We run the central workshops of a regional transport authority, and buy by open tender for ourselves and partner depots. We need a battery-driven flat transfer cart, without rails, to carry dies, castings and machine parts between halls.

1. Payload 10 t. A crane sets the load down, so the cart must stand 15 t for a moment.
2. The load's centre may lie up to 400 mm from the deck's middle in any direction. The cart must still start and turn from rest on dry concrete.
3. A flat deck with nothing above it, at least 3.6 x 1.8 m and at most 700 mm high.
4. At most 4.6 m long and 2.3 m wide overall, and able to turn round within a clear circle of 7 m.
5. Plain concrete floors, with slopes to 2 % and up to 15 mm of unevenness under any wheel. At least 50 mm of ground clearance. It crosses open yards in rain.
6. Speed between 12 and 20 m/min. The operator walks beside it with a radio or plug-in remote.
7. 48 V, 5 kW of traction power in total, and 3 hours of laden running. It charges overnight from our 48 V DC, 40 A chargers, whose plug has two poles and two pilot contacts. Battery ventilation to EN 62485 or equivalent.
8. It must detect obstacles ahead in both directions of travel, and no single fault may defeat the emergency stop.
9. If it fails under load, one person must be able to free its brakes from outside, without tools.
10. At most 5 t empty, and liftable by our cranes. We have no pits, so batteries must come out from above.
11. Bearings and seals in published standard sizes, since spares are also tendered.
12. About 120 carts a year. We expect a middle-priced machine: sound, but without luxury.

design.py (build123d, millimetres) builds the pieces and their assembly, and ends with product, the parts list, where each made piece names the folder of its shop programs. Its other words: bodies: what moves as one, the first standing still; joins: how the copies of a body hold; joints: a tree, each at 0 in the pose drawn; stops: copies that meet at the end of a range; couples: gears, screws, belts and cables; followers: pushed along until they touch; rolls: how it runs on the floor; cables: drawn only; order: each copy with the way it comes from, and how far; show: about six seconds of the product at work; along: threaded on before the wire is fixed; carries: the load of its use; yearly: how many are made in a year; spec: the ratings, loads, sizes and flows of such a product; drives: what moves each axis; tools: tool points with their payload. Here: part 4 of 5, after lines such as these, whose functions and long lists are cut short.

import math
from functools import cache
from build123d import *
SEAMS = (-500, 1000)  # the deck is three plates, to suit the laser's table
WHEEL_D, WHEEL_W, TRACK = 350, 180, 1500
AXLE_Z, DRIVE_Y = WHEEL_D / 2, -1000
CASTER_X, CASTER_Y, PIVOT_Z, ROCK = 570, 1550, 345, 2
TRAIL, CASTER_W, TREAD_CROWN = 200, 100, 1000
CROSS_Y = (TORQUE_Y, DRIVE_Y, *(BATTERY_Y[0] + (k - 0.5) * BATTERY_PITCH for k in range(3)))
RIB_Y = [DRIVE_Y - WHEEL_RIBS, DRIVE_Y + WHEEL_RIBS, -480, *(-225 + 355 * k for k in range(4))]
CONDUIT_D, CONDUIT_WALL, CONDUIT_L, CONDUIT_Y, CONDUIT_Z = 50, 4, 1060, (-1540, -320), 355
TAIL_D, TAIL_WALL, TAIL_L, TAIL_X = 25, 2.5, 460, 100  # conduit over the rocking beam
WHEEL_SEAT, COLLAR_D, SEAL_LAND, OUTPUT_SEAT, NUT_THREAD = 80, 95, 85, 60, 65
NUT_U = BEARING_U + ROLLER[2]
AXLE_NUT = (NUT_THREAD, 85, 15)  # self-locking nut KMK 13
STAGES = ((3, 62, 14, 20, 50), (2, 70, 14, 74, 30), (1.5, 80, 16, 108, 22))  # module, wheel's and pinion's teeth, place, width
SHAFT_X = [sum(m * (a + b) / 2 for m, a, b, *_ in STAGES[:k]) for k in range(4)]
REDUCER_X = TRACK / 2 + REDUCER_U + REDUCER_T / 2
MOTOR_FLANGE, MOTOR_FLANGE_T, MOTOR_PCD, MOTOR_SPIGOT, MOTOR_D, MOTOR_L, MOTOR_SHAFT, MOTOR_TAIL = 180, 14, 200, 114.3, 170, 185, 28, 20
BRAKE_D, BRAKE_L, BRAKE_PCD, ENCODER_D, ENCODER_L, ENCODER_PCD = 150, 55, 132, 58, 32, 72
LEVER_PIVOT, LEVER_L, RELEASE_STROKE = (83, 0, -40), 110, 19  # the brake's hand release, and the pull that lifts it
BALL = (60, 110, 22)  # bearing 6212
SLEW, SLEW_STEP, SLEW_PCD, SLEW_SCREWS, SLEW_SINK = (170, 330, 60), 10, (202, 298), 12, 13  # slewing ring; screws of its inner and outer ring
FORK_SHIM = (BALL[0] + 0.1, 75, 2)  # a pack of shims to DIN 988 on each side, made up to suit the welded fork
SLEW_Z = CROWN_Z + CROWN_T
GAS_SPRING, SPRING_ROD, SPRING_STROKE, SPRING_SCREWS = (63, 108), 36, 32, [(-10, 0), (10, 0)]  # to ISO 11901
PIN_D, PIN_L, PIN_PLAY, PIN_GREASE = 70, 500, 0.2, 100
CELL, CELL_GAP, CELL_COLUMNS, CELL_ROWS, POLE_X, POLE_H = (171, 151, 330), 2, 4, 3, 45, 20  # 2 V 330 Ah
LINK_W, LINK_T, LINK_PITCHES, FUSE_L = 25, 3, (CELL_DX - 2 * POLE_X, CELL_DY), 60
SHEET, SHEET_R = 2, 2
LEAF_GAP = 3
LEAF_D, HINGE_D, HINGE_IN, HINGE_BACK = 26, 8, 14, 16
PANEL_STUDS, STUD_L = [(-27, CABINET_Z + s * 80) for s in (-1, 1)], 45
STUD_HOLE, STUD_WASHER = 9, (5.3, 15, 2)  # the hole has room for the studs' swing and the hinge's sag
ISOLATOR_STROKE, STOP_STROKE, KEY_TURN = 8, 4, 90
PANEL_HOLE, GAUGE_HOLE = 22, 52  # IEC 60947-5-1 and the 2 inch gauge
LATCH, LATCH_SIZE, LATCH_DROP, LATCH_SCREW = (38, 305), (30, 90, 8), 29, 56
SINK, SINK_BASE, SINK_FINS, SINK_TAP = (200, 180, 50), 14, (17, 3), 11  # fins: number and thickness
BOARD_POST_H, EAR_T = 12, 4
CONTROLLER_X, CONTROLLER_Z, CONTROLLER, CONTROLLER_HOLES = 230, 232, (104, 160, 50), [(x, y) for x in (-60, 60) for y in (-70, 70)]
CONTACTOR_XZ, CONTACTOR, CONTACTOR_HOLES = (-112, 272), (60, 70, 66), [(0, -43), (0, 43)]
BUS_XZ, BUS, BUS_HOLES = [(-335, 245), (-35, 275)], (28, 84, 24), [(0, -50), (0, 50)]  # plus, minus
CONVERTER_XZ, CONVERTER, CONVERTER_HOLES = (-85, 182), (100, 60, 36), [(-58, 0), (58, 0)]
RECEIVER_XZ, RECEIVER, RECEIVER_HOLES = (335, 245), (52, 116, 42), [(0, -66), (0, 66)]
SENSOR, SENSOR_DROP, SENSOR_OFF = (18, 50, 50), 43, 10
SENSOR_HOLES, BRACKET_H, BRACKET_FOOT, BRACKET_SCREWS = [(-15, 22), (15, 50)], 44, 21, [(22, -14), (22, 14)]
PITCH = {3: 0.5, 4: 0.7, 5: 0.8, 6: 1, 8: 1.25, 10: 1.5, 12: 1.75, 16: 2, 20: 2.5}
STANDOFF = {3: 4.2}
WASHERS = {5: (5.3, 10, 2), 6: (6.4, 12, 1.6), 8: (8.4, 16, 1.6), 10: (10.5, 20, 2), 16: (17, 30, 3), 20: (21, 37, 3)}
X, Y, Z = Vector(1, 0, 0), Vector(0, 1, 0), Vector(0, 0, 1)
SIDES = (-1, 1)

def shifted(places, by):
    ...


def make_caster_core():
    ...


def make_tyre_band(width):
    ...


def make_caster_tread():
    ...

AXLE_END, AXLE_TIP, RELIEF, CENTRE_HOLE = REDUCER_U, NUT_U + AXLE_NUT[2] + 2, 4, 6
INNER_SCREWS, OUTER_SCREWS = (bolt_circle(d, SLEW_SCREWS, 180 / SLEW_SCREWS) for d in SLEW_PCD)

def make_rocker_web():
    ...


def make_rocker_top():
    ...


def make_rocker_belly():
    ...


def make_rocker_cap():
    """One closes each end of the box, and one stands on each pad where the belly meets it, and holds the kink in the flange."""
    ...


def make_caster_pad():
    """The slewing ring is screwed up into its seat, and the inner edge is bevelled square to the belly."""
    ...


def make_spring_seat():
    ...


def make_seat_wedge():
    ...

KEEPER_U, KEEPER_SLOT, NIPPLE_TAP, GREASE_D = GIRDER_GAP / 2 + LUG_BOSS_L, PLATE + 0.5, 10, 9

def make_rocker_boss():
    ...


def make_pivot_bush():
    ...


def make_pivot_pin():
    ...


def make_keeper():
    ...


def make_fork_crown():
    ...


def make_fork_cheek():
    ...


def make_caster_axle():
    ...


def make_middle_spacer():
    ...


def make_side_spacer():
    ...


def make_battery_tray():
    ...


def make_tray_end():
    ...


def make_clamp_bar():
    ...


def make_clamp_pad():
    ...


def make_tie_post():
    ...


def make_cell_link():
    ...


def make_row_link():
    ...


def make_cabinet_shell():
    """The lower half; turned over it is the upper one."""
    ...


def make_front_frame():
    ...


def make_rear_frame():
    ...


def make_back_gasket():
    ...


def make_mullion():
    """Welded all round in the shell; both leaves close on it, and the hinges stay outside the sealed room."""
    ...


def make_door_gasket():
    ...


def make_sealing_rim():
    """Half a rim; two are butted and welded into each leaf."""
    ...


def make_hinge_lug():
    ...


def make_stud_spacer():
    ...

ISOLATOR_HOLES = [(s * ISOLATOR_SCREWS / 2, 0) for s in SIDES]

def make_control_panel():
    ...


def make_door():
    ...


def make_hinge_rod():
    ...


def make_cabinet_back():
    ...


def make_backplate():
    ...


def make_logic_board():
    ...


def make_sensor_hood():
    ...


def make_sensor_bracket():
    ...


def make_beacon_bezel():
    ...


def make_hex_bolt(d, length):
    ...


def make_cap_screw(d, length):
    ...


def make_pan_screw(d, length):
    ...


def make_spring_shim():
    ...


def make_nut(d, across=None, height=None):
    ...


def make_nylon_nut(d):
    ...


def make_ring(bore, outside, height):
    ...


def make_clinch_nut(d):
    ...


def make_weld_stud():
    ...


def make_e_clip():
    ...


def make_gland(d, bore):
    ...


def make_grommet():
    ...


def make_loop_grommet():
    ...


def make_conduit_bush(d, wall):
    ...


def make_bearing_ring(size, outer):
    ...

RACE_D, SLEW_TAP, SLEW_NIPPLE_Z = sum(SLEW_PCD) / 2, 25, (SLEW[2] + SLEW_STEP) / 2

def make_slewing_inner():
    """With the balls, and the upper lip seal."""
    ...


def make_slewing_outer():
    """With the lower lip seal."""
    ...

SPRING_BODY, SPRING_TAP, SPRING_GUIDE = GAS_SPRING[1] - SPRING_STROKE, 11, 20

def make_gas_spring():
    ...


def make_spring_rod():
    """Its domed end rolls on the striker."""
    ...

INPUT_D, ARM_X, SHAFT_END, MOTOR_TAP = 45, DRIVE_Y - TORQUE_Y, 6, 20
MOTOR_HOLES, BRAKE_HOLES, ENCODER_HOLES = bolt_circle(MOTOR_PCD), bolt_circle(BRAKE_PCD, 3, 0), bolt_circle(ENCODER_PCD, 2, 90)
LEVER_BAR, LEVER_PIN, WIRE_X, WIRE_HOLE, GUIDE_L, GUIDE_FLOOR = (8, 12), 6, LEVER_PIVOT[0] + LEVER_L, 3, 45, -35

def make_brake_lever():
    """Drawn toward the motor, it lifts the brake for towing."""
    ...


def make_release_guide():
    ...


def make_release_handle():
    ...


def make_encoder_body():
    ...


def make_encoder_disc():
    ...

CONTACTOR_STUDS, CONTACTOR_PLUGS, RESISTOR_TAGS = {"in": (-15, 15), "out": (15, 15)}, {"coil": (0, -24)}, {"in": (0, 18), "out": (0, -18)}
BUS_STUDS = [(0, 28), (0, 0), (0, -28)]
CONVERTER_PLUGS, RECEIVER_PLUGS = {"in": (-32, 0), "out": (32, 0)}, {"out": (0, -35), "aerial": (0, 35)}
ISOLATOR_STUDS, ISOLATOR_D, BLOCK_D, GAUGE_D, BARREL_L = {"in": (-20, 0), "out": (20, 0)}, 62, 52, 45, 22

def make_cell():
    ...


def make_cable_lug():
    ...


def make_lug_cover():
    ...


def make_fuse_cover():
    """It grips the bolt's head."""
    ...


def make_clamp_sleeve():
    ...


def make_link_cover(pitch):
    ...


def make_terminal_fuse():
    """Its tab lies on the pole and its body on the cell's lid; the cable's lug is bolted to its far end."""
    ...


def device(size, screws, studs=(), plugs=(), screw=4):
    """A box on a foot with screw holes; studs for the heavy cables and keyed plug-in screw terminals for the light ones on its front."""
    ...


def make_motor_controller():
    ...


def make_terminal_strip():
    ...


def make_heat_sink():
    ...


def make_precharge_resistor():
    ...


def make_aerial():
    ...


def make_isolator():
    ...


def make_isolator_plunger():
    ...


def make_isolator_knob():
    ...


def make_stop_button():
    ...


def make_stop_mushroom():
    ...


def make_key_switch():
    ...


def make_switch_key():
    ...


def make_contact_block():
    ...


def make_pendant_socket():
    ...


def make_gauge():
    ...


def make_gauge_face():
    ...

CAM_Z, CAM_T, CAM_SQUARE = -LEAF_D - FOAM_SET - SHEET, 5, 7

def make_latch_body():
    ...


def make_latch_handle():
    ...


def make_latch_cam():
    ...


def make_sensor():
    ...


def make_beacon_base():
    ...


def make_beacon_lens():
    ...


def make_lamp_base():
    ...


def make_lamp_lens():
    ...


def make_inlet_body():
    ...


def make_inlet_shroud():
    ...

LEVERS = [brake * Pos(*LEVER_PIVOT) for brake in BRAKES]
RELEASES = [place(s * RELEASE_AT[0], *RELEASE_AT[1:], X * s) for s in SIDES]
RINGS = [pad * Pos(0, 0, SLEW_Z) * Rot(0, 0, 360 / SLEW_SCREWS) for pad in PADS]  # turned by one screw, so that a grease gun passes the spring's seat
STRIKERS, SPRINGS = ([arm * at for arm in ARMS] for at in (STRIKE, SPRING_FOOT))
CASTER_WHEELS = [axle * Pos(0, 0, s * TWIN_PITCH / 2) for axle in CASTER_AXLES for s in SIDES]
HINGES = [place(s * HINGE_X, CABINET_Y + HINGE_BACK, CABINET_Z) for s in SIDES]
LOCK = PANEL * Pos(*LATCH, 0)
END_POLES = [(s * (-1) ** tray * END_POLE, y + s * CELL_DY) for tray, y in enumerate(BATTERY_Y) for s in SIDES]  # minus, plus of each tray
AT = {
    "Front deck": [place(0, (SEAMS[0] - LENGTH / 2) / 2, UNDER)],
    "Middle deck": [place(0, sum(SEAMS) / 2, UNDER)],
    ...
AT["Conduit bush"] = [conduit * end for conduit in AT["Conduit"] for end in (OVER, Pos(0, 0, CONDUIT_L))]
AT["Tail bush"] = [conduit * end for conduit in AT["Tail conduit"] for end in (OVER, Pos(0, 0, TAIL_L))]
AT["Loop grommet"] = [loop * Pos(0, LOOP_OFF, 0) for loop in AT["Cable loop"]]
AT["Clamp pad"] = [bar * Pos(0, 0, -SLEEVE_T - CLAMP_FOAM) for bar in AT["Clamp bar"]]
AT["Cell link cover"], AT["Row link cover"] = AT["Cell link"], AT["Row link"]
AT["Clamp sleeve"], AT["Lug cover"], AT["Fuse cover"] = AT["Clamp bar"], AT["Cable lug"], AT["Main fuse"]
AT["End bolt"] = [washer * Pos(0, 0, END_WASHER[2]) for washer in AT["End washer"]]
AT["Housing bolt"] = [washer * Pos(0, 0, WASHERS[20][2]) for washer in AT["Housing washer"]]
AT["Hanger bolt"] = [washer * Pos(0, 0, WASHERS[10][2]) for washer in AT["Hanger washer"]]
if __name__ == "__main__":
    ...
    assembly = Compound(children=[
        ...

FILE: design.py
        *[at * make_brake_lever() for at in AT["Brake lever"]],  # Brake lever
        *[at * make_release_guide() for at in AT["Release guide"]],  # Release guide
        *[at * make_release_handle() for at in AT["Release handle"]],  # Release handle
        *[at * make_nut(PANEL_HOLE, 27, 5) for at in AT["Release nut"]],  # Release nut
        *[at * make_cap_screw(6, 65) for at in AT["Brake screw"]],  # Brake screw
        *[at * make_encoder_body() for at in AT["Encoder body"]],  # Encoder body
        *[at * make_encoder_disc() for at in AT["Encoder disc"]],  # Encoder disc
        *[at * make_cap_screw(3, 8) for at in AT["Encoder screw"]],  # Encoder screw
        *[at * make_rocker_web() for at in AT["Rocker web"]],  # Rocker web
        *[at * make_rocker_top() for at in AT["Rocker top"]],  # Rocker top
        *[at * make_rocker_belly() for at in AT["Rocker belly"]],  # Rocker belly
        *[at * make_rocker_cap() for at in AT["Rocker cap"]],  # Rocker cap
        *[at * make_caster_pad() for at in AT["Caster pad"]],  # Caster pad
        *[at * make_rocker_boss() for at in AT["Rocker boss"]],  # Rocker boss
        *[at * make_pivot_bush() for at in AT["Pivot bush"]],  # Pivot bush
        *[at * make_pivot_pin() for at in AT["Pivot pin"]],  # Pivot pin
        *[at * make_keeper() for at in AT["Keeper"]],  # Keeper
        *[at * make_hex_bolt(12, 25) for at in AT["Keeper bolt"]],  # Keeper bolt
        *[at * make_gas_spring() for at in AT["Gas spring"]],  # Gas spring
        *[at * make_spring_rod() for at in AT["Spring rod"]],  # Spring rod
        *[at * make_spring_shim() for at in AT["Spring shim"]],  # Spring shim
        *[at * make_spring_seat() for at in AT["Spring seat"]],  # Spring seat
        *[at * make_seat_wedge() for at in AT["Seat wedge"]],  # Seat wedge
        *[at * make_cap_screw(8, 35) for at in AT["Spring screw"]],  # Spring screw
        *[at * make_slewing_outer() for at in AT["Slewing ring outer"]],  # Slewing ring outer
        *[at * make_slewing_inner() for at in AT["Slewing ring inner"]],  # Slewing ring inner
        *[at * make_cap_screw(12, 55) for at in AT["Head screw"]],  # Head screw
        *[at * make_cap_screw(12, 45) for at in AT["Crown screw"]],  # Crown screw
        *[at * make_fork_crown() for at in AT["Fork crown"]],  # Fork crown
        *[at * make_fork_cheek() for at in AT["Fork cheek"]],  # Fork cheek
        *[at * make_caster_core() for at in AT["Caster core"]],  # Caster core
        *[at * make_caster_tread() for at in AT["Caster tread"]],  # Caster tread
        *[at * make_tyre_band(CASTER_W) for at in AT["Caster band"]],  # Caster band
        *[at * make_caster_axle() for at in AT["Caster axle"]],  # Caster axle
        *[at * make_bearing_ring(BALL, False) for at in AT["Ball bearing inner"]],  # Ball bearing inner
        *[at * make_bearing_ring(BALL, True) for at in AT["Ball bearing outer"]],  # Ball bearing outer
        *[at * make_middle_spacer() for at in AT["Middle spacer"]],  # Middle spacer
        *[at * make_side_spacer() for at in AT["Side spacer"]],  # Side spacer
        *[at * make_ring(*FORK_SHIM) for at in AT["Fork shim"]],  # Fork shim
        *[at * make_battery_tray() for at in AT["Battery tray"]],  # Battery tray
        *[at * make_tray_end() for at in AT["Tray end"]],  # Tray end
        *[at * make_cell() for at in AT["Cell"]],  # Cell
        *[at * make_clamp_bar() for at in AT["Clamp bar"]],  # Clamp bar
        *[at * make_clamp_sleeve() for at in AT["Clamp sleeve"]],  # Clamp sleeve
        *[at * make_clamp_pad() for at in AT["Clamp pad"]],  # Clamp pad
        *[at * make_tie_post() for at in AT["Tie post"]],  # Tie post
        *[at * make_cap_screw(8, 20) for at in AT["Tie screw"]],  # Tie screw
        *[at * make_cell_link() for at in AT["Cell link"]],  # Cell link
        *[at * make_row_link() for at in AT["Row link"]],  # Row link
        *[at * make_link_cover(LINK_PITCHES[0]) for at in AT["Cell link cover"]],  # Cell link cover
        *[at * make_link_cover(LINK_PITCHES[1]) for at in AT["Row link cover"]],  # Row link cover
        *[at * make_terminal_fuse() for at in AT["Main fuse"]],  # Main fuse
        *[at * make_cable_lug() for at in AT["Cable lug"]],  # Cable lug
        *[at * make_lug_cover() for at in AT["Lug cover"]],  # Lug cover
        *[at * make_fuse_cover() for at in AT["Fuse cover"]],  # Fuse cover
        *[at * make_hex_bolt(8, 16) for at in AT["Pole bolt"]],  # Pole bolt
        *[at * make_ring(*WASHERS[10]) for at in AT["Hanger washer"]],  # Hanger washer
        *[at * make_hex_bolt(10, 20) for at in AT["Hanger bolt"]],  # Hanger bolt
        *[at * make_cabinet_shell() for at in AT["Cabinet shell"]],  # Cabinet shell
        *[at * make_front_frame() for at in AT["Front frame"]],  # Front frame
        *[at * make_rear_frame() for at in AT["Rear frame"]],  # Rear frame
        *[at * make_mullion() for at in AT["Mullion"]],  # Mullion
        *[at * make_door_gasket() for at in AT["Door gasket"]],  # Door gasket
        *[at * make_control_panel() for at in AT["Control panel"]],  # Control panel
        *[at * make_door() for at in AT["Door"]],  # Door
        *[at * make_sealing_rim() for at in AT["Sealing rim"]],  # Sealing rim
        *[at * make_hinge_rod() for at in AT["Hinge rod"]],  # Hinge rod
        *[at * make_hinge_lug() for at in AT["Hinge lug"]],  # Hinge lug
        *[at * make_ring(*WASHERS[8]) for at in AT["Hinge washer"]],  # Hinge washer
        *[at * make_e_clip() for at in AT["Hinge clip"]],  # Hinge clip
        *[at * make_weld_stud() for at in AT["Panel stud"]],  # Panel stud
        *[at * make_stud_spacer() for at in AT["Stud spacer"]],  # Stud spacer
        *[at * make_ring(*STUD_WASHER) for at in AT["Stud washer"]],  # Stud washer
        *[at * make_nylon_nut(5) for at in AT["Stud nut"]],  # Stud nut
        *[at * make_clinch_nut(6) for at in AT["Side clinch nut"]],  # Side clinch nut
        *[at * make_ring(*WASHERS[6]) for at in AT["Cabinet washer"]],  # Cabinet washer
        *[at * make_hex_bolt(6, 16) for at in AT["Cabinet bolt"]],  # Cabinet bolt
        *[at * make_clinch_nut(5) for at in AT["Back clinch nut"]],  # Back clinch nut
        *[at * make_back_gasket() for at in AT["Back gasket"]],  # Back gasket
        *[at * make_ring(*WASHERS[5]) for at in AT["Back spacer"]],  # Back spacer
        *[at * make_cabinet_back() for at in AT["Cabinet back"]],  # Cabinet back
        *[at * make_pan_screw(5, 10) for at in AT["Back screw"]],  # Back screw
        *[at * make_gland(25, 19) for at in AT["Power gland"]],  # Power gland
        *[at * make_nut(25, 32, 6) for at in AT["Power gland nut"]],  # Power gland nut
        *[at * make_gland(16, 8) for at in AT["Signal gland"]],  # Signal gland
        *[at * make_nut(16, 22, 5) for at in AT["Signal gland nut"]],  # Signal gland nut
        *[at * make_aerial() for at in AT["Aerial"]],  # Aerial
        *[at * make_clinch_nut(6) for at in AT["Backplate nut"]],  # Backplate nut
        *[at * make_backplate() for at in AT["Backplate"]],  # Backplate
        *[at * make_pan_screw(6, 12) for at in AT["Backplate screw"]],  # Backplate screw
        *[at * make_motor_controller() for at in AT["Motor controller"]],  # Motor controller
        *[at * make_heat_sink() for at in AT["Heat sink"]],  # Heat sink
        *[at * make_pan_screw(4, 20) for at in AT["Sink screw"]],  # Sink screw
        *[at * device(CONTACTOR, CONTACTOR_HOLES, CONTACTOR_STUDS.values(), CONTACTOR_PLUGS.values()) for at in AT["Contactor"]],  # Contactor
        *[at * make_precharge_resistor() for at in AT["Precharge resistor"]],  # Precharge resistor
        *[at * device(BUS, BUS_HOLES, BUS_STUDS) for at in AT["Bus bar"]],  # Bus bar
        *[at * device(CONVERTER, CONVERTER_HOLES, plugs=CONVERTER_PLUGS.values()) for at in AT["Converter"]],  # Converter
        *[at * device(RECEIVER, RECEIVER_HOLES, plugs=RECEIVER_PLUGS.values()) for at in AT["Radio receiver"]],  # Radio receiver
        *[at * make_terminal_strip() for at in AT["Terminal strip"]],  # Terminal strip
        *[at * make_pan_screw(4, 8) for at in AT["Device screw"]],  # Device screw
        *[at * make_ring(3, STANDOFF[3], BOARD_POST_H) for at in AT["Board post"]],  # Board post
        *[at * make_logic_board() for at in AT["Logic board"]],  # Logic board
        *[at * make_pan_screw(3, 6) for at in AT["Board screw"]],  # Board screw
        *[at * make_isolator() for at in AT["Isolator"]],  # Isolator
        *[at * make_isolator_plunger() for at in AT["Isolator plunger"]],  # Isolator plunger
        *[at * make_isolator_knob() for at in AT["Isolator knob"]],  # Isolator knob
        *[at * make_pan_screw(5, 12) for at in AT["Isolator screw"]],  # Isolator screw
        *[at * make_key_switch() for at in AT["Key switch"]],  # Key switch
        *[at * make_switch_key() for at in AT["Switch key"]],  # Switch key
        *[at * make_stop_button() for at in AT["Stop button"]],  # Stop button
        *[at * make_stop_mushroom() for at in AT["Stop mushroom"]],  # Stop mushroom
        *[at * make_contact_block() for at in AT["Contact block"]],  # Contact block
        *[at * make_pendant_socket() for at in AT["Pendant socket"]],  # Pendant socket
        *[at * make_nut(PANEL_HOLE, 27, 5) for at in AT["Panel nut"]],  # Panel nut
        *[at * make_gauge() for at in AT["Battery gauge"]],  # Battery gauge
        *[at * make_gauge_face() for at in AT["Gauge face"]],  # Gauge face
        *[at * make_nut(GAUGE_HOLE, 60, 8) for at in AT["Gauge nut"]],  # Gauge nut
        *[at * make_latch_body() for at in AT["Latch body"]],  # Latch body
        *[at * make_latch_handle() for at in AT["Latch handle"]],  # Latch handle
        *[at * make_latch_cam() for at in AT["Latch cam"]],  # Latch cam
        *[at * make_pan_screw(4, 8) for at in AT["Latch screw"]],  # Latch screw
        *[at * make_sensor_hood() for at in AT["Sensor hood"]],  # Sensor hood
        *[at * make_pan_screw(4, 10) for at in AT["Hood screw"]],  # Hood screw
        *[at * make_sensor_bracket() for at in AT["Sensor bracket"]],  # Sensor bracket
        *[at * make_pan_screw(4, 10) for at in AT["Bracket screw"]],  # Bracket screw
        *[at * make_sensor() for at in AT["Obstacle sensor"]],  # Obstacle sensor
        *[at * make_pan_screw(4, 12) for at in AT["Sensor screw"]],  # Sensor screw
        *[at * make_grommet() for at in AT["Grommet"]],  # Grommet
        *[at * make_conduit_bush(CONDUIT_D, CONDUIT_WALL) for at in AT["Conduit bush"]],  # Conduit bush
        *[at * make_conduit_bush(TAIL_D, TAIL_WALL) for at in AT["Tail bush"]],  # Tail bush
        *[at * make_loop_grommet() for at in AT["Loop grommet"]],  # Loop grommet
        *[at * make_beacon_base() for at in AT["Beacon base"]],  # Beacon base
        *[at * make_beacon_lens() for at in AT["Beacon lens"]],  # Beacon lens
        *[at * make_beacon_bezel() for at in AT["Beacon bezel"]],  # Beacon bezel
        *[at * make_pan_screw(4, 12) for at in AT["Bezel screw"]],  # Bezel screw
        *[at * make_lamp_base() for at in AT["Lamp base"]],  # Lamp base
        *[at * make_lamp_lens() for at in AT["Lamp lens"]],  # Lamp lens
        *[at * make_pan_screw(4, 12) for at in AT["Lamp screw"]],  # Lamp screw
        *[at * make_inlet_body() for at in AT["Charging inlet"]],  # Charging inlet
        *[at * make_inlet_shroud() for at in AT["Inlet shroud"]],  # Inlet shroud
        *[at * make_cap_screw(6, 45) for at in AT["Inlet screw"]],  # Inlet screw
    ])


# ================================================================ the pieces, made and bought
YELLOW, BLUE, BLACK = "#f7bc08 paint", "#1d47a6 paint", "#202224 paint"
S235, S355, DC01, C45, ALLOY = "mild steel S235", "structural steel S355", "steel DC01", "steel C45", "alloy steel 42CrMo4"
REDUCER = "parallel-shaft helical reducer 110.7:1, 1500 N m, 3000 N m peak, hollow output 60, with torque arm"
MOTOR = "brushless DC motor 48 V 2.5 kW 1500 rpm 16 N m, 32 N m peak, flange 180"
BRAKE = "spring-applied brake 24 V 30 W 30 N m with hand release for a pull cable, and release switch"
RELEASE = "turn-to-lock T-handle with detent for a pull cable, M22 x 1"
SLEWING_RING = "sealed four-point slewing ring bearing 170 x 330 x 60, preloaded, static 575 kN and 33 kN m"
NITROGEN_SPRING = "nitrogen gas spring ISO 11901, size 15000, stroke 32, charged to 12 kN"
DRIVE_TYRE = "press-on band tyre 350 x 180 x 290, polyurethane 92 Shore A on a steel band"
CASTER_TYRE = "press-on band tyre 350 x 100 x 290, crowned, polyurethane 92 Shore A on a steel band"
ENCODER = "hollow-shaft encoder 5 V, 1024 lines with commutation tracks"
HANDLE_LOCK = "flat handle cabinet lock with detent"
DISCONNECT = "battery isolator switch 80 V 250 A, push-pull with detent"
KEY_LOCK = "key switch head 22 mm, two positions with detent"
CONNECTOR = "shrouded DC battery connector 48 V 50 A, two poles and two pilot contacts"
EMERGENCY_STOP = "emergency stop button head 22 mm, mushroom 40, latching"


def made(material, finish, *names):
    return {name: {"folder": name.lower().replace(" ", "_"), "material": material, "finish": finish} for name in names}


def bought(what, finish, material, grams, *threads):
    return {"bought": what, "finish": finish, "material": material, "grams": grams, **({"threads": list(threads)} if threads else {})}


def thread(d, start, end, pitch=None, male=False, at=(0, 0)):
    return {"male": male, "d": d, "pitch": pitch or PITCH[d], "from": [*at, start], "to": [*at, end]}


PIECES = {
    **made(S235, YELLOW, "Front deck", "Rear deck", "Side skirt", "Front plate", "Rear plate", "Trunnion pad", "Rib", "Bulkhead",
           "Front gusset", "Tail gusset", "Rear gusset", "Deck rib", "Nose rib", "Girder tie", "Seat gusset", "Side flange", "Drive seat", "Shear block",
           "Torque lug", "Release bracket", "Pivot girder", "Stop pad", "Striker bar", "Conduit", "Tail conduit", "Cable loop",
           "Cabinet hanger", "Inlet bracket"),
    **made(S355, YELLOW, "Middle deck", "Hatch", "Hatch rib", "Hatch ledge", "Main beam", "Cross beam", "Trunnion", "Lug boss"),
    **made(S355, BLUE, "Rocker web", "Rocker top", "Rocker cap", "Caster pad", "Rocker boss", "Fork crown", "Fork cheek"),
    **made(S235, BLUE, "Rocker belly", "Spring seat", "Seat wedge"),
    **made("wear steel 450 HB", "blackened steel", "Striker"),
    **made(S235, BLACK, "Battery tray", "Tray end", "Tie post", "Clamp bar"),
    **made(S235, "zinc steel", "Keeper", "Stud spacer"),
    **made("cast steel", BLACK, "Drive core"),
    **made("cast iron", BLACK, "Caster core"),
    **made("ductile iron", BLUE, "Bearing housing"),
    **made(ALLOY, "blackened steel", "Drive axle", "Pivot pin"),
    **made(C45, "blackened steel", "Outer sleeve", "Inner sleeve", "End washer", "Caster axle", "Middle spacer", "Side spacer"),
    **made(C45, BLUE, "Blind cover", "Seal cover"),
    **made("copper", "tin", "Cell link", "Row link"),
    **made(DC01, BLUE, "Cabinet shell", "Front frame", "Rear frame", "Mullion", "Hinge lug", "Control panel", "Door", "Sealing rim", "Cabinet back",
           "Sensor hood", "Beacon bezel"),
    **made(DC01, YELLOW, "Sensor bracket"),
    **made("galvanised steel DX51D", "zinc steel", "Backplate"),
    **made("stainless steel 303", "stainless steel", "Hinge rod"),
    **made("foam", "black foam", "Door gasket", "Back gasket", "Clamp pad"),
    **made("FR4", "green", "Logic board"),
    **{name: {"bought": size} for name, size in {
        "End bolt": "ISO4017 M20x45", "Cover bolt": "ISO4017 M10x30", "Housing washer": "ISO7089 M20", "Housing bolt": "ISO4017 M20x55", "Torque bolt": "ISO4017 M16x110",
        "Torque nut": "ISO7040 M16", "Motor screw": "ISO4762 M12x30", "Brake screw": "ISO4762 M6x65", "Encoder screw": "ISO4762 M3x8", "Keeper bolt": "ISO4017 M12x25",
        "Torque washer": "ISO7089 M16", "Head screw": "ISO4762 M12x55", "Crown screw": "ISO4762 M12x45", "Spring screw": "ISO4762 M8x35", "Tie screw": "ISO4762 M8x20",
        "Pole bolt": "ISO4017 M8x16", "Hanger washer": "ISO7089 M10", "Hanger bolt": "ISO4017 M10x20", "Hinge clip": "DIN6799 6", "Stud nut": "ISO7040 M5",
        "Side clinch nut": "CLINCH M6", "Cabinet bolt": "ISO4017 M6x16", "Back clinch nut": "CLINCH M5", "Back screw": "ISO7045 M5x10", "Backplate nut": "CLINCH M6",
        "Backplate screw": "ISO7045 M6x12", "Sink screw": "ISO7045 M4x20", "Cabinet washer": "ISO7089 M6", "Hinge washer": "NYLON M8",
        "Device screw": "ISO7045 M4x8", "Board post": "STANDOFF M3x12", "Board screw": "ISO7045 M3x6", "Isolator screw": "ISO7045 M5x12", "Latch screw": "ISO7045 M4x8",
        "Hood screw": "ISO7045 M4x10", "Bracket screw": "ISO7045 M4x10", "Sensor screw": "ISO7045 M4x12", "Bezel screw": "ISO7045 M4x12", "Lamp screw": "ISO7045 M4x12",
        "Inlet screw": "ISO4762 M6x45", "Striker bolt": "ISO4017 M10x30"}.items()},
    "Hatch screw": {"bought": "ISO10642 M10x20", "finish": YELLOW},
    "Hatch plug": {"bought": "ISO4026 M10x10", "finish": YELLOW},
    "Hatch seal": bought("self-adhesive closed-cell EPDM sponge strip 6 x 5", "black foam", "foam", 12),
    "Stud washer": bought("heavy washer DIN 7349 M5, 5.3 x 15 x 2", "zinc steel", "steel", 2.4),
    "Fork shim": bought("shim rings DIN 988 60 x 75, pack of 2 mm", "steel", "steel", 25),
    "Spring shim": bought("slotted shims 75 x 75, pack of 5 mm", "stainless steel", "stainless steel 304", 175),
    "Tread": bought(DRIVE_TYRE, "black rubber", "TPU", 4600),
    "Tread band": bought(DRIVE_TYRE, BLACK, "steel", 13300),
    "Caster tread": bought(CASTER_TYRE, "black rubber", "TPU", 2500),
    "Caster band": bought(CASTER_TYRE, BLACK, "steel", 7400),
    "Back spacer": bought("spacer washer 5.3 x 10 x 2", "zinc steel", "steel", 1),
    "Wheel key": bought("parallel key DIN 6885 A 22 x 14 x 140", "steel", "steel", 330),
    "Output key": bought("parallel key DIN 6885 A 18 x 11 x 125", "steel", "steel", 190),
    "Axle nut": bought("bearing locknut KMK 13 with locking screw, M65 x 2", "steel", "steel", 270, thread(AXLE_NUT[0], 0, AXLE_NUT[2], 2)),
    "Roller bearing inner": bought("spherical roller bearing 22214 W33, 70 x 125 x 31", "steel", "steel", 950),
    "Roller bearing outer": bought("spherical roller bearing 22214 W33, 70 x 125 x 31", "steel", "steel", 600),
    "Ball bearing inner": bought("ball bearing 6212-2RS C3, 60 x 110 x 22", "steel", "steel", 450),
    "Ball bearing outer": bought("ball bearing 6212-2RS C3, 60 x 110 x 22", "steel", "steel", 330),
    "Slewing ring inner": bought(SLEWING_RING, "steel", "steel", 10000, *[thread(12, 0, SLEW_TAP, at=at) for at in INNER_SCREWS]),
    "Slewing ring outer": bought(SLEWING_RING, "steel", "steel", 12500,
                                 {"male": False, "d": 10, "pitch": 1, "from": [SLEW[1] / 2, 0, SLEW_NIPPLE_Z], "to": [SLEW[1] / 2 - NIPPLE_TAP, 0, SLEW_NIPPLE_Z]}),
    "Gas spring": bought(NITROGEN_SPRING, "blackened steel", "steel", 1200, *[thread(8, 0, SPRING_TAP, at=at) for at in SPRING_SCREWS]),
    "Spring rod": bought(NITROGEN_SPRING, "chrome", "steel", 450),
    "Pivot bush": bought("flanged bronze bush ISO 4379 F 70 x 85 x 70", "bronze", "phosphor bronze", 1220),
    "Housing seal": bought("shaft lip seal DIN 3760 85 x 110 x 12 NBR", "black rubber", "rubber NBR", 70),
    "Cover seal": bought("shaft lip seal DIN 3760 85 x 110 x 12 NBR", "black rubber", "rubber NBR", 70),
    "Grease nipple": bought("grease nipple DIN 71412 A M10 x 1", "zinc steel", "steel", 7, thread(10, 0, -5.5, 1, True)),
    "Reducer case": bought(REDUCER, "#46647e paint", "cast iron", 62000, *[thread(12, 0, MOTOR_TAP, at=at) for at in shifted(MOTOR_HOLES, (SHAFT_X[-1], 0))]),
    "Reducer output": bought(REDUCER, "steel", "steel", 12500),
    "Reducer slow shaft": bought(REDUCER, "steel", "steel", 4600),
    "Reducer fast shaft": bought(REDUCER, "steel", "steel", 2400),
    "Reducer input": bought(REDUCER, "steel", "steel", 750),
    "Torque bush": bought("bonded rubber bush 16 x 50 x 50", "black rubber", "rubber NR", 220),
    "Motor stator": bought(MOTOR, BLACK, "steel", 19000, *[thread(6, -MOTOR_L, 14 - MOTOR_L, at=at) for at in BRAKE_HOLES]),
    "Motor rotor": bought(MOTOR, "steel", "steel", 7000),
    "Brake magnet": bought(BRAKE, "zinc steel", "steel", 5200, *[thread(3, -BRAKE_L, 8 - BRAKE_L, at=at) for at in ENCODER_HOLES]),
    "Brake disc": bought(BRAKE, "dark grey plastic", "steel", 400),
    "Brake lever": bought(BRAKE, "zinc steel", "steel", 90),
    "Release guide": bought(RELEASE, "blackened steel", "steel", 120, thread(PANEL_HOLE, 0, -GUIDE_L / 2, 1, True)),
    "Release handle": bought(RELEASE, "black plastic", "PA6", 60),
    "Release nut": bought("panel nut M22 x 1", "zinc steel", "steel", 9, thread(PANEL_HOLE, 0, 5, 1)),
    "Encoder body": bought(ENCODER, "aluminium", "aluminium", 180),
    "Encoder disc": bought(ENCODER, "steel", "steel", 60),
    "Cell": bought("sealed lead-acid battery cell 2 V 330 Ah", "#3c4046 plastic", "ABS", 23000,
                   *[thread(8, CELL[2] + POLE_H, CELL[2] + POLE_H - 16, at=(s * POLE_X, 0)) for s in SIDES]),
    "Cable lug": bought("tubular cable lug 35 mm2, M8", "copper", "copper", 18),
    "Lug cover": bought("push-on insulating cover for a cable lug 35 mm2", "black rubber", "rubber EPDM", 12),
    "Fuse cover": bought("push-on insulating cover for a terminal fuse's tab", "black rubber", "rubber EPDM", 6),
    "Clamp sleeve": bought("heavy-wall heat-shrink busbar sleeve for 40 x 10, 1.5 thick", "black rubber", "rubber EPDM", 90),
    "Cell link cover": bought("push-on insulating cover for a link of 83 mm", "black rubber", "rubber EPDM", 18),
    "Row link cover": bought("push-on insulating cover for a link of 153 mm", "black rubber", "rubber EPDM", 30),
    "Panel stud": bought("weld stud ISO 13918 PT M5 x 45", "steel", S235, 7, thread(5, STUD_L, 1, male=True)),
    "Power gland": bought("cable gland M25 x 1.5 for 11 to 18 mm, IP68", "black plastic", "PA6", 20, thread(25, 0, -9, 1.5, True)),
    "Power gland nut": bought("gland locknut M25 x 1.5", "black plastic", "PA6", 4, thread(25, 0, 6, 1.5)),
    "Signal gland": bought("cable gland M16 x 1.5 for 4 to 8 mm, IP68", "black plastic", "PA6", 8, thread(16, 0, -9, 1.5, True)),
    "Signal gland nut": bought("gland locknut M16 x 1.5", "black plastic", "PA6", 2, thread(16, 0, 5, 1.5)),
    "Aerial": bought("bulkhead stub antenna 433 MHz, M16 x 1.5", "black plastic", "ABS", 30, thread(16, 0, -9, 1.5, True)),
    "Motor controller": bought("brushless motor controller 48 V, 70 A steady, 150 A peak, with undervoltage cut-out and ready contact", "aluminium", "aluminium", 1500),
    "Heat sink": bought("finned heat sink 200 x 180 x 50, 0.45 K/W, tapped for the controller", "black anodised aluminium", "aluminium", 2250,
                        *[thread(4, 0, SINK_TAP, at=at) for at in CONTROLLER_HOLES]),
    "Precharge resistor": bought("aluminium-housed wirewound resistor 47 ohm, rated 50 W", "aluminium", "aluminium", 35),
    "Main fuse": bought("bolt-on battery terminal fuse 80 V 200 A", "black plastic", "PBT-GF30", 90, thread(8, 0, -15, at=(FUSE_L, 0))),
    "Contactor": bought("DC contactor 48 V 200 A, coil 24 V 12 W, with mirror contact", "black plastic", "PBT-GF30", 700),
    "Bus bar": bought("insulated busbar 250 A, three M8 studs", "black plastic", "PBT-GF30", 160),
    "Converter": bought("DC-DC converter 48 V to 24 V 6 A, with overload cut-out", "aluminium", "aluminium", 320),
    "Radio receiver": bought("radio remote receiver 24 V 3 W, four commands and two stop contacts", "#e8b400 plastic", "ABS", 300),
    "Terminal strip": bought("fused terminal blocks, 8 poles 63 A, on 35 mm rail", "grey plastic", "PA6", 260),
    "Isolator": bought(DISCONNECT, "black plastic", "PBT-GF30", 450, *[thread(5, -SHEET, -SHEET - 12, at=at) for at in ISOLATOR_HOLES]),
    "Isolator plunger": bought(DISCONNECT, "zinc steel", "steel", 50, thread(8, 36, 24, male=True)),
    "Isolator knob": bought("mushroom knob 58, M8", "#c4161c plastic", "ABS", 35, thread(8, 24, 38)),
    "Key switch": bought(KEY_LOCK, "chrome", "zinc", 50, thread(PANEL_HOLE, 0, -BARREL_L, 1, True)),
    "Switch key": bought(KEY_LOCK, "black plastic", "ABS", 8),
    "Stop button": bought(EMERGENCY_STOP, "black plastic", "PA6", 20, thread(PANEL_HOLE, 0, -BARREL_L, 1, True)),
    "Stop mushroom": bought(EMERGENCY_STOP, "#c4161c plastic", "PA6", 15),
    "Contact block": bought("switch contact block 24 V 6 A, two poles, with collar M22 x 1", "black plastic", "PA6", 30, thread(PANEL_HOLE, -SHEET, -BARREL_L - 2, 1)),
    "Pendant socket": bought("keyed panel socket, 9 poles 24 V, with cap", "black plastic", "PA6", 35, thread(PANEL_HOLE, 0, -BARREL_L, 1, True)),
    "Panel nut": bought("panel nut M22 x 1", "zinc steel", "steel", 9, thread(PANEL_HOLE, 0, 5, 1)),
    "Battery gauge": bought("battery gauge 48 V 1 W, 52 mm", "black plastic", "ABS", 70, thread(GAUGE_HOLE, 0, -20, 1.5, True)),
    "Gauge face": bought("battery gauge 48 V 1 W, 52 mm", "#55595c plastic", "PC", 5),
    "Gauge nut": bought("ring nut M52 x 1.5", "black plastic", "PA6", 9, thread(GAUGE_HOLE, 0, 8, 1.5)),
    "Latch body": bought(HANDLE_LOCK, "#d0d2d4 paint", "zinc", 130, thread(PANEL_HOLE, 0, -15, 1, True), thread(4, 0, 7, at=(0, -LATCH_SCREW))),
    "Latch handle": bought(HANDLE_LOCK, "#d0d2d4 paint", "zinc", 70, thread(4, CAM_Z - CAM_T + 0.2, CAM_Z - CAM_T + 10.2)),
    "Latch cam": bought("lock cam 33 mm, square 7", "zinc steel", "steel", 15),
    "Obstacle sensor": bought("photoelectric obstacle sensor 24 V 1 W, 3 m, IP67", "black plastic", "ABS", 90,
                              *[{"male": False, "d": 4, "pitch": PITCH[4], "from": [SENSOR[0] / 2, y, z], "to": [-SENSOR[0] / 2, y, z]} for y, z in SENSOR_HOLES]),
    "Grommet": bought("cable grommet 14 x 7", "black rubber", "rubber EPDM", 2),
    "Conduit bush": bought("push-in conduit end bush 50", "black rubber", "rubber EPDM", 6),
    "Tail bush": bought("push-in conduit end bush 25", "black rubber", "rubber EPDM", 3),
    "Loop grommet": bought("cable grommet 26 x 20", "black rubber", "rubber EPDM", 3),
    "Beacon base": bought("LED warning lamp with sounder 24 V 5 W, IP65", "black plastic", "ABS", 160),
    "Beacon lens": bought("LED warning lamp with sounder 24 V 5 W, IP65", "#e07c08 plastic", "PC", 40),
    "Lamp base": bought("LED flashing lamp 24 V 2 W, IP65", "light grey plastic", "ABS", 35),
    "Lamp lens": bought("LED flashing lamp 24 V 2 W, IP65", "#d8201a plastic", "PC", 40),
    "Charging inlet": bought(CONNECTOR, "black plastic", "PC V0", 110),
    "Inlet shroud": bought(CONNECTOR, "light grey plastic", "PC V0", 15),
}
PIECES["Drive axle"]["threads"] = [thread(NUT_THREAD, AXLE_TIP, NUT_U - 1 + RELIEF, 2, True)]


def every(*names):
    return [f"{name}-{k + 1}" for name in names for k in range(len(AT[name]))]


def one(name, k=0):
    return f"{name}-{k + 1}"


def share(k, *names, of=2):
    """The copies that belong to side, tray or housing k."""
    return [copy for name in names for copy in every(name)[k * len(AT[name]) // of:(k + 1) * len(AT[name]) // of]]


def joined(how, some, *others):
    return [[a, b, how] for a in ([some] if isinstance(some, str) else some) for b in others]


def paired(how, first, second):
    return [[a, b, how] for a, b in zip(every(first), every(second))]


def deck_at(y):
    return "Front deck-1" if y < SEAMS[0] else "Middle deck-1" if y < SEAMS[1] else "Rear deck-1"


def grouped(name, *steps):
    return {"group": name, "steps": list(steps)}


def put(copies, way=None, travel=None):
    return {"put": [copies] if isinstance(copies, str) else copies, **({"from": list(way), "travel": travel} if way else {})}


# ================================================================ what moves as one, and how
HANDS = ("left", "right")
TWINS = [f"{hand} caster wheel {n}" for hand in HANDS for n in (1, 2)]
REDUCER_SHAFTS = (("wheel", "Reducer output"), ("slow shaft", "Reducer slow shaft"), ("fast shaft", "Reducer fast shaft"), ("rotor", "Reducer input"))
DOOR_SWING = 2 * math.degrees(math.atan((HINGE_IN + LEAF_GAP) / HINGE_BACK))
BODIES = {"frame": ["Middle deck-1"]}
JOINTS, COUPLES, FOLLOWERS, STOPS = [], [], [], []
LEVER_SWING = math.degrees(math.asin(RELEASE_STROKE / LEVER_L))
BODIES["rocking beam"] = every("Rocker web", "Rocker top", "Rocker belly", "Rocker cap", "Caster pad", "Rocker boss", "Pivot bush", "Slewing ring outer", "Head screw",
                               "Spring seat", "Seat wedge", "Gas spring", "Spring shim", "Spring screw") + share(2, "Grease nipple", of=4)
# The beam follows an uneven floor, so that both drive wheels and both casters carry.
JOINTS.append({"name": "rock", "type": "hinge", "on": "frame", "moves": "rocking beam", "at": [0, CASTER_Y, PIVOT_Z], "axis": [0, 1, 0], "range": [-ROCK, ROCK],
               "holds_by": "load"})

for k, (hand, s) in enumerate(zip(HANDS, SIDES)):
    BODIES[f"{hand} wheel"] = [one(name, k) for name in ("Drive axle", "Drive core", "Tread", "Tread band", "Wheel key", "Output key", "Outer sleeve", "Inner sleeve",
                                                         "Axle nut", "End washer", "End bolt", "Reducer output")] + share(k, "Roller bearing inner")
    BODIES[f"{hand} slow shaft"] = [one("Reducer slow shaft", k)]
    BODIES[f"{hand} fast shaft"] = [one("Reducer fast shaft", k)]
    BODIES[f"{hand} rotor"] = share(k, "Motor rotor", "Reducer input", "Brake disc", "Encoder disc")
    BODIES[f"{hand} fork"] = share(k, "Fork crown", "Fork cheek", "Slewing ring inner", "Crown screw", "Caster axle", "Ball bearing inner", "Middle spacer",
                                   "Side spacer", "Fork shim") + [one("End washer", k + 2), one("End bolt", k + 2)]
    for (body, _), ahead in zip(REDUCER_SHAFTS, SHAFT_X):
        JOINTS.append({"name": f"{hand} {body}", "type": "hinge", "on": "frame", "moves": f"{hand} {body}",
                       "at": [s * (REDUCER_X if ahead else TRACK / 2), DRIVE_Y - ahead, AXLE_Z], "axis": [-1, 0, 0]})
    for (slow, wheel), (fast, pinion), (_, many, few, *_) in zip(REDUCER_SHAFTS, REDUCER_SHAFTS[1:], STAGES):
        COUPLES.append({"follows": f"{hand} {fast}", "drive": f"{hand} {slow}", "ratio": -many / few, "between": [one(pinion, k), one(wheel, k)], "unit": True})
    JOINTS.append({"name": f"{hand} swivel", "type": "hinge", "on": "rocking beam", "moves": f"{hand} fork", "at": [s * CASTER_X, CASTER_Y, SLEW_Z], "axis": [0, 0, 1]})
    rod, lever, release = (f"{hand} {name}" for name in ("spring", "brake lever", "brake release"))
    BODIES[rod], BODIES[lever], BODIES[release] = ([one(name, k)] for name in ("Spring rod", "Brake lever", "Release handle"))
    JOINTS += [{"name": rod, "type": "slide", "on": "rocking beam", "moves": rod, "at": list(SPRINGS[k].position), "axis": list(Plane(SPRINGS[k]).z_dir),
                "range": [-SPRING_STROKE, 0]},
               {"name": lever, "type": "hinge", "on": "frame", "moves": lever, "at": list(LEVERS[k].position), "axis": [0, 0, -s], "range": [0, LEVER_SWING]},
               {"name": release, "type": "slide", "on": "frame", "moves": release, "at": list(RELEASES[k].position), "axis": [s, 0, 0], "range": [0, RELEASE_STROKE],
                "holds_by": share(k, "Release guide", "Release handle")}]
    FOLLOWERS.append({"joint": rod, "between": share(k, "Spring rod", "Striker"), "toward": 1})
    COUPLES.append({"follows": lever, "drive": release, "ratio": LEVER_SWING / RELEASE_STROKE, "cable": True})
    STOPS += [{"joint": rod, "at": end, "between": share(k, "Spring rod", "Gas spring")} for end in (-SPRING_STROKE, 0)]
    STOPS += [{"joint": release, "at": end, "between": share(k, "Release handle", "Release guide")} for end in (0, RELEASE_STROKE)]
for n, twin in enumerate(TWINS):
    BODIES[twin] = share(n, "Caster core", "Caster tread", "Caster band", "Ball bearing outer", of=4)
    JOINTS.append({"name": twin, "type": "hinge", "on": f"{HANDS[n // 2]} fork", "moves": twin, "at": list(CASTER_WHEELS[n].position), "axis": [-1, 0, 0]})
# With its two nuts off, the control panel swings on its rod as the door does; in use it is fast, and is listed with the frame
BODIES["door"] = ["Door-1", *share(1, "Sealing rim"), "Latch body-1", "Panel nut-2", "Latch screw-1"]
BODIES["latch"] = ["Latch handle-1", "Latch cam-1", "Latch screw-2"]
JOINTS.append({"name": "door", "type": "hinge", "on": "frame", "moves": "door", "at": list(HINGES[1].position), "axis": [0, 0, 1], "range": [0, DOOR_SWING],
               "after": {"latch": 90}, "holds_by": "hand"})
JOINTS.append({"name": "latch", "type": "hinge", "on": "door", "moves": "latch", "at": list(LOCK.position), "axis": [0, -1, 0], "range": [0, 90],
               "holds_by": ["Latch body-1", "Latch handle-1"]})
STOPS += [{"joint": "rock", "at": ROCK, "between": ["Rocker top-1", "Stop pad-1"]}, {"joint": "rock", "at": -ROCK, "between": ["Rocker top-1", "Stop pad-2"]},
          {"joint": "door", "at": DOOR_SWING, "between": ["Door-1", "Front frame-1"]}]
for name, kind, way, travel, case, *moving in (("isolator", "slide", 1, ISOLATOR_STROKE, "Isolator", "Isolator plunger", "Isolator knob"),
                                               ("stop button", "slide", 1, STOP_STROKE, "Stop button", "Stop mushroom"),
                                               ("key", "hinge", -1, KEY_TURN, "Key switch", "Switch key")):
    BODIES[name] = every(*moving)
    JOINTS.append({"name": name, "type": kind, "on": "frame", "moves": name, "at": list(AT[case][0].position), "axis": [0, way, 0], "range": [0, travel],
                   "holds_by": every(case, moving[0])})
    STOPS += [{"joint": name, "at": end, "between": every(moving[0], case)} for end in (0, travel)]

# Gas-shielded fillet and butt welds on plate, TIG on the cabinet, capacitor discharge for its studs.
JOINS = [
    *joined("weld", ["Front deck-1", "Rear deck-1", *every("Hatch ledge")], "Middle deck-1"),
    *joined("weld", every("Main beam"), "Front deck-1", "Middle deck-1", "Rear deck-1"),
    *[join for k, y in enumerate(CROSS_Y) for join in joined("weld", one("Cross beam", k), *every("Main beam"))],
    *[join for k in range(2) for join in joined("weld", one("Hatch ledge", k), one("Cross beam", k + 2), one("Cross beam", k + 3))],
    *joined("weld", every("Stop pad", "Pivot girder", "Tail conduit", "Tail gusset", "Rear gusset"), "Rear deck-1"),
    *joined("weld", every("Front gusset", "Seat gusset", "Cabinet hanger", "Front plate"), "Front deck-1"),
    *joined("weld", every("Front gusset", "Cabinet hanger", "Inlet bracket"), "Front plate-1"),
    *joined("weld", ["Rear deck-1", *every("Rear gusset")], "Rear plate-1"),
    *joined("weld", every("Tail gusset"), "Pivot girder-1"), *joined("weld", every("Rear gusset"), "Pivot girder-2"),
    *paired("weld", "Lug boss", "Pivot girder"), *paired("weld", "Trunnion", "Trunnion pad"), *paired("weld", "Trunnion pad", "Side skirt"),
    *joined("weld", every("Torque lug"), "Cross beam-1"), *joined("weld", every("Stop pad", "Striker bar"), *every("Pivot girder")),
    *[[on_it, loop, "weld"] for loop, on_it in zip(every("Cable loop"), ["Cross beam-5", *every("Main beam"), *["Rear plate-1"] * 3, *every("Main beam")])],
    *paired("weld", "Release bracket", "Side flange"),
    *[join for k in range(2) for join in joined("weld", share(k, "Deck rib"), "Front deck-1", one("Cross beam", k), one("Cross beam", k + 1))],
    *joined("weld", every("Nose rib"), "Front deck-1", "Front plate-1", "Cross beam-1"),
    *joined("weld", every("Girder tie"), "Rear deck-1", "Cross beam-5", "Pivot girder-1"),
    *joined("weld", every("Rocker belly", "Rocker top", "Rocker cap", "Caster pad", "Rocker boss"), *every("Rocker web")),
    *joined("weld", every("Caster pad"), "Rocker belly-1"), *joined("press", every("Pivot bush"), "Rocker boss-1"),
    *joined("weld", ["Cabinet shell-2", "Front frame-1", "Rear frame-1", "Mullion-1"], "Cabinet shell-1"),
    *joined("weld", ["Front frame-1", "Rear frame-1", "Mullion-1"], "Cabinet shell-2"),
    *joined("press", every("Back clinch nut"), "Rear frame-1"), *joined("press", every("Backplate nut"), "Cabinet back-1"),
    *joined("press", every("Board post"), "Backplate-1"),
    *joined("weld", every("Panel stud"), "Control panel-1"),
    *joined("weld", share(0, "Sealing rim"), "Control panel-1"), *joined("weld", share(1, "Sealing rim"), "Door-1"),
    *joined("weld", every("Hinge lug")[::2], "Cabinet shell-1"), *joined("weld", every("Hinge lug")[1::2], "Cabinet shell-2"),
    *joined("glue", every("Door gasket"), "Mullion-1"), ["Back gasket-1", "Rear frame-1", "glue"], *paired("glue", "Hatch seal", "Hatch"),
    *paired("glue", "Clamp sleeve", "Clamp bar"), *paired("glue", "Clamp pad", "Clamp sleeve"),  # the sleeve is lined with hot-melt glue
    *paired("press", "Cell link cover", "Cell link"), *paired("press", "Row link cover", "Row link"),
    *paired("press", "Lug cover", "Cable lug"),
    *[["Fuse cover-1", bolt, "press"] for bolt, at in zip(every("Pole bolt"), AT["Pole bolt"]) if math.dist(tuple(at.position)[:2], END_POLES[-1]) < 1],
    *paired("glue", "Lamp lens", "Lamp base"), *paired("glue", "Beacon lens", "Beacon base"),
    *[[bush, conduit, "press"] for k in range(2) for bush, conduit in zip(every("Conduit bush", "Tail bush")[k::2], every("Conduit", "Tail conduit"))],
    ["Grommet-1", "Front plate-1", "press"], *joined("press", every("Grommet")[1:], "Rear plate-1"), *paired("press", "Loop grommet", "Cable loop"),
    *paired("press", "Housing seal", "Bearing housing"), *paired("press", "Cover seal", "Seal cover"), *paired("press", "Torque bush", "Reducer case"),
    *paired("press", "Encoder disc", "Motor rotor"),  # the encoder's own slit collar clamps it on the shaft
    *paired("press", "Drive axle", "Drive core"), *paired("press", "Tread band", "Drive core"), *paired("press", "Caster band", "Caster core"),
    *[[ring, one("Caster core", n // 2), "press"] for n, ring in enumerate(every("Ball bearing outer"))],
]
for k in range(2):
    beam, (front_skirt, rear_skirt), (front_bulkhead, tail_bulkhead) = one("Main beam", k), share(k, "Side skirt"), share(k, "Bulkhead")
    JOINS += joined("weld", share(k, "Rib", "Bulkhead", "Conduit", "Drive seat", "Side flange"), beam)
    JOINS += [join for rib, y in zip(share(k, "Rib"), RIB_Y) for join in joined("weld", rib, deck_at(y), front_skirt if y < 0 else rear_skirt)]
    JOINS += joined("weld", [front_bulkhead, "Front deck-1", "Middle deck-1", "Front plate-1", rear_skirt, *share(k, "Drive seat", "Side flange")], front_skirt)
    JOINS += joined("weld", [tail_bulkhead, "Middle deck-1", "Rear deck-1", "Rear plate-1", *every("Pivot girder"), one("Side flange", k)], rear_skirt)
    JOINS += joined("weld", [one("Front gusset", k), "Front deck-1"], front_bulkhead)
    JOINS += joined("weld", [one("Tail gusset", k), "Rear deck-1"], tail_bulkhead)
    JOINS += joined("weld", share(k, "Shear block", "Seat gusset"), one("Drive seat", k)) + joined("weld", share(k, "Seat gusset", "Drive seat"), *share(k, "Rib")[:2])
    JOINS += joined("weld", share(k, "Fork cheek"), one("Fork crown", k)) + joined("weld", share(k, "Tray end", "Tie post"), one("Battery tray", k))
    JOINS += joined("press", share(k, "Roller bearing inner"), one("Drive axle", k)) + joined("weld", share(k, "Hatch rib"), one("Hatch", k))
    JOINS += joined("press", share(k, "Side clinch nut"), one("Cabinet shell", k))
    JOINS += joined("weld", share(k, "Seat wedge", "Rocker cap"), one("Caster pad", k)) + joined("weld", share(k, "Seat wedge"), one("Spring seat", k))


# ================================================================ order of assembly; the frame is welded upside down on its deck
# The frame goes on no machine: shear blocks are welded against a gauge, and the lug bosses, once the long seams have cooled, on a mandrel.
def frame_steps():
    steps = [put("Middle deck-1"), put("Front deck-1", -Y, 50), put("Rear deck-1", Y, 50), put(every("Hatch ledge", "Stop pad", "Tail conduit"), -Z, 50),
             put(every("Main beam"), -Z, 100)]
    steps += [put(every("Cross beam"), -Z, 320), put(every("Bulkhead"), -Z, 320), put(every("Rib"), -Z, 320), put(every("Seat gusset"), -Z, 320)]
    steps += [put(every("Pivot girder"), -Z, 400), put(every("Tail gusset", "Rear gusset", "Front gusset", "Deck rib", "Nose rib", "Girder tie"), -Z, 320)]
    for k in range(4):
        out = X * SIDES[k // 2]
        steps += [grouped(f"skirt {k + 1}", put(one("Side skirt", k)), put(one("Trunnion", k), out, 50), put(one("Trunnion pad", k), -out, 50)),
                  put(f"@skirt {k + 1}", out, 80)]
    steps += [put("Front plate-1", -Y, 50), put("Rear plate-1", Y, 50), put(every("Cabinet hanger", "Inlet bracket"), -Z, 460)]
    return steps + [put(every("Conduit"), -Z, 300), put(every("Drive seat"), -Z, 200), put(every("Side flange"), -Z, 200),
                    put(every("Shear block", "Torque lug", "Release bracket"), -Z, 300),
                    *[put(loop, Plane(at).y_dir, 20) for loop, at in zip(every("Cable loop"), AT["Cable loop"])],
                    *[put(one("Lug boss", k), Y * s, 60) for k, s in enumerate(SIDES)], put(every("Striker bar"), -Z, 320),
                    *[put(every("Conduit bush", "Tail bush")[k::2], Y * s, 25) for k, s in enumerate(SIDES)]]


def drive_steps(k):
    out, name = X * SIDES[k], f"{HANDS[k]} drive"
    outer, inner = 2 * k, 2 * k + 1
    housing = lambda n, way: grouped(f"housing {n + 1}", put(one("Bearing housing", n)), put(one("Housing seal", n), way, 80), put(one("Grease nipple", n), -Z, 20))
    bearing = lambda n: [one("Roller bearing inner", n), one("Roller bearing outer", n)]
    return [grouped(
        name, put(one("Drive axle", k)), put(share(k, "Wheel key", "Output key"), -Y, 30),
        grouped(f"{name} wheel", put(one("Drive core", k)), put(share(k, "Tread", "Tread band"), out, 200)), put(f"@{name} wheel", out, 300),
        put(one("Outer sleeve", k), out, 120),
        housing(outer, out), put(f"@housing {outer + 1}", out, 100), put(bearing(outer), out, 80), put(one("Axle nut", k), out, 40),
        put(one("Blind cover", k), out, 40), put(share(outer, "Cover bolt", of=4), out, 40),
        housing(inner, -out), put(f"@housing {inner + 1}", -out, 350), put(bearing(inner), -out, 320), put(one("Inner sleeve", k), -out, 300),
        grouped(f"{name} cover", put(one("Seal cover", k)), put(one("Cover seal", k), out, 40)), put(f"@{name} cover", -out, 300),
        put(share(inner, "Cover bolt", of=4), -out, 300),
        put(share(k, "Reducer case", *(piece for _, piece in REDUCER_SHAFTS)), -out, 200), put(one("End washer", k), -out, 30), put(one("End bolt", k), -out, 60),
        put(one("Torque bush", k), -out, 120), put(share(k, "Motor stator", "Motor rotor"), -out, 80), put(share(k, "Motor screw"), -out, 220),
        put(share(k, "Brake magnet", "Brake disc", "Brake lever"), -out, 100), put(share(k, "Brake screw"), -out, 100),
        put(share(k, "Encoder body", "Encoder disc"), -out, 50), put(share(k, "Encoder screw"), -out, 50)),
        put(f"@{name}", -Z, 300), put(share(k, "Housing washer"), -Z, 150), put(share(k, "Housing bolt"), -Z, 200),
        put(share(k, "Torque washer"), -Z, 60), put(one("Torque bolt", k), -out, 120), put(one("Torque nut", k), out, 40),
        put(share(k, "Release guide", "Release handle"), out, 60), put(one("Release nut", k), -out, 50)]


def caster_steps(k):
    """Every screw of a caster goes in from below, so that it comes off with the beam in place."""
    name, lean = f"{HANDS[k]} caster", Plane(SPRINGS[k]).z_dir
    bearing = lambda n: [one("Ball bearing inner", n), one("Ball bearing outer", n)]
    wheel = lambda n: grouped(TWINS[n], put(one("Caster core", n)), put(share(n, "Caster tread", "Caster band", of=4), X, 110), put(bearing(2 * n), -X, 40),
                              put(one("Middle spacer", n), X, 90), put(bearing(2 * n + 1), X, 40))
    return [
        put(share(k, "Slewing ring outer", "Slewing ring inner"), -Z, 80), put(one("Grease nipple", 4 + k), Plane(RINGS[k]).x_dir, 20),
        put(share(k, "Head screw"), -Z, 80),
        grouped(f"{name} fork", put(one("Fork crown", k)), put(share(k, "Fork cheek"), -Z, 50)), put(f"@{name} fork", -Z, 50), put(share(k, "Crown screw"), -Z, 60),
        grouped(f"{name} wheels", put(one("Side spacer", 3 * k + 1)), wheel(2 * k), put(f"@{TWINS[2 * k]}", -X, 30), wheel(2 * k + 1), put(f"@{TWINS[2 * k + 1]}", X, 30),
                put(one("Side spacer", 3 * k), -X, 30), put(one("Side spacer", 3 * k + 2), X, 30)),
        put(f"@{name} wheels", -Z, 260), put(share(k, "Fork shim"), -Z, 120), put(one("Caster axle", k), -X, 300), put(one("End washer", k + 2), X, 30),
        put(one("End bolt", k + 2), X, 60),
        put(one("Spring shim", k), Plane(SPRINGS[k]).x_dir, 90), put(share(k, "Gas spring", "Spring rod"), lean, 100), put(share(k, "Spring screw"), -lean, 36)]


def rocker_steps():
    strikers = [put(share(k, name), -Plane(STRIKERS[k]).z_dir, 40) for k in range(2) for name in ("Striker", "Striker bolt")]
    return [*strikers, grouped(
        "rocking beam", put("Rocker web-1"), put("Rocker web-2", Y, 50), put("Rocker boss-1", Y, 360), put(every("Caster pad"), -Z, 250), put("Rocker belly-1", -Z, 220),
        put(every("Rocker cap"), Z, 90), put("Rocker top-1", Z, 50), put(every("Seat wedge"), -Z, 40), put(every("Spring seat"), -Z, 40),
        put("Pivot bush-1", -Y, 90), put("Pivot bush-2", Y, 90), *caster_steps(0), *caster_steps(1)),
        put("@rocking beam", -Z, 500),
        grouped("pivot pin", put("Pivot pin-1"), put("Grease nipple-7", Y, 20), put("Grease nipple-8", -Y, 20)),
        {"put": ["@pivot pin"], "path": [[0, -PIN_L - 20, 0], [0, 0, -400]]}, put("Keeper-1", -Z, 250), put(every("Keeper bolt"), -Y, 40)]
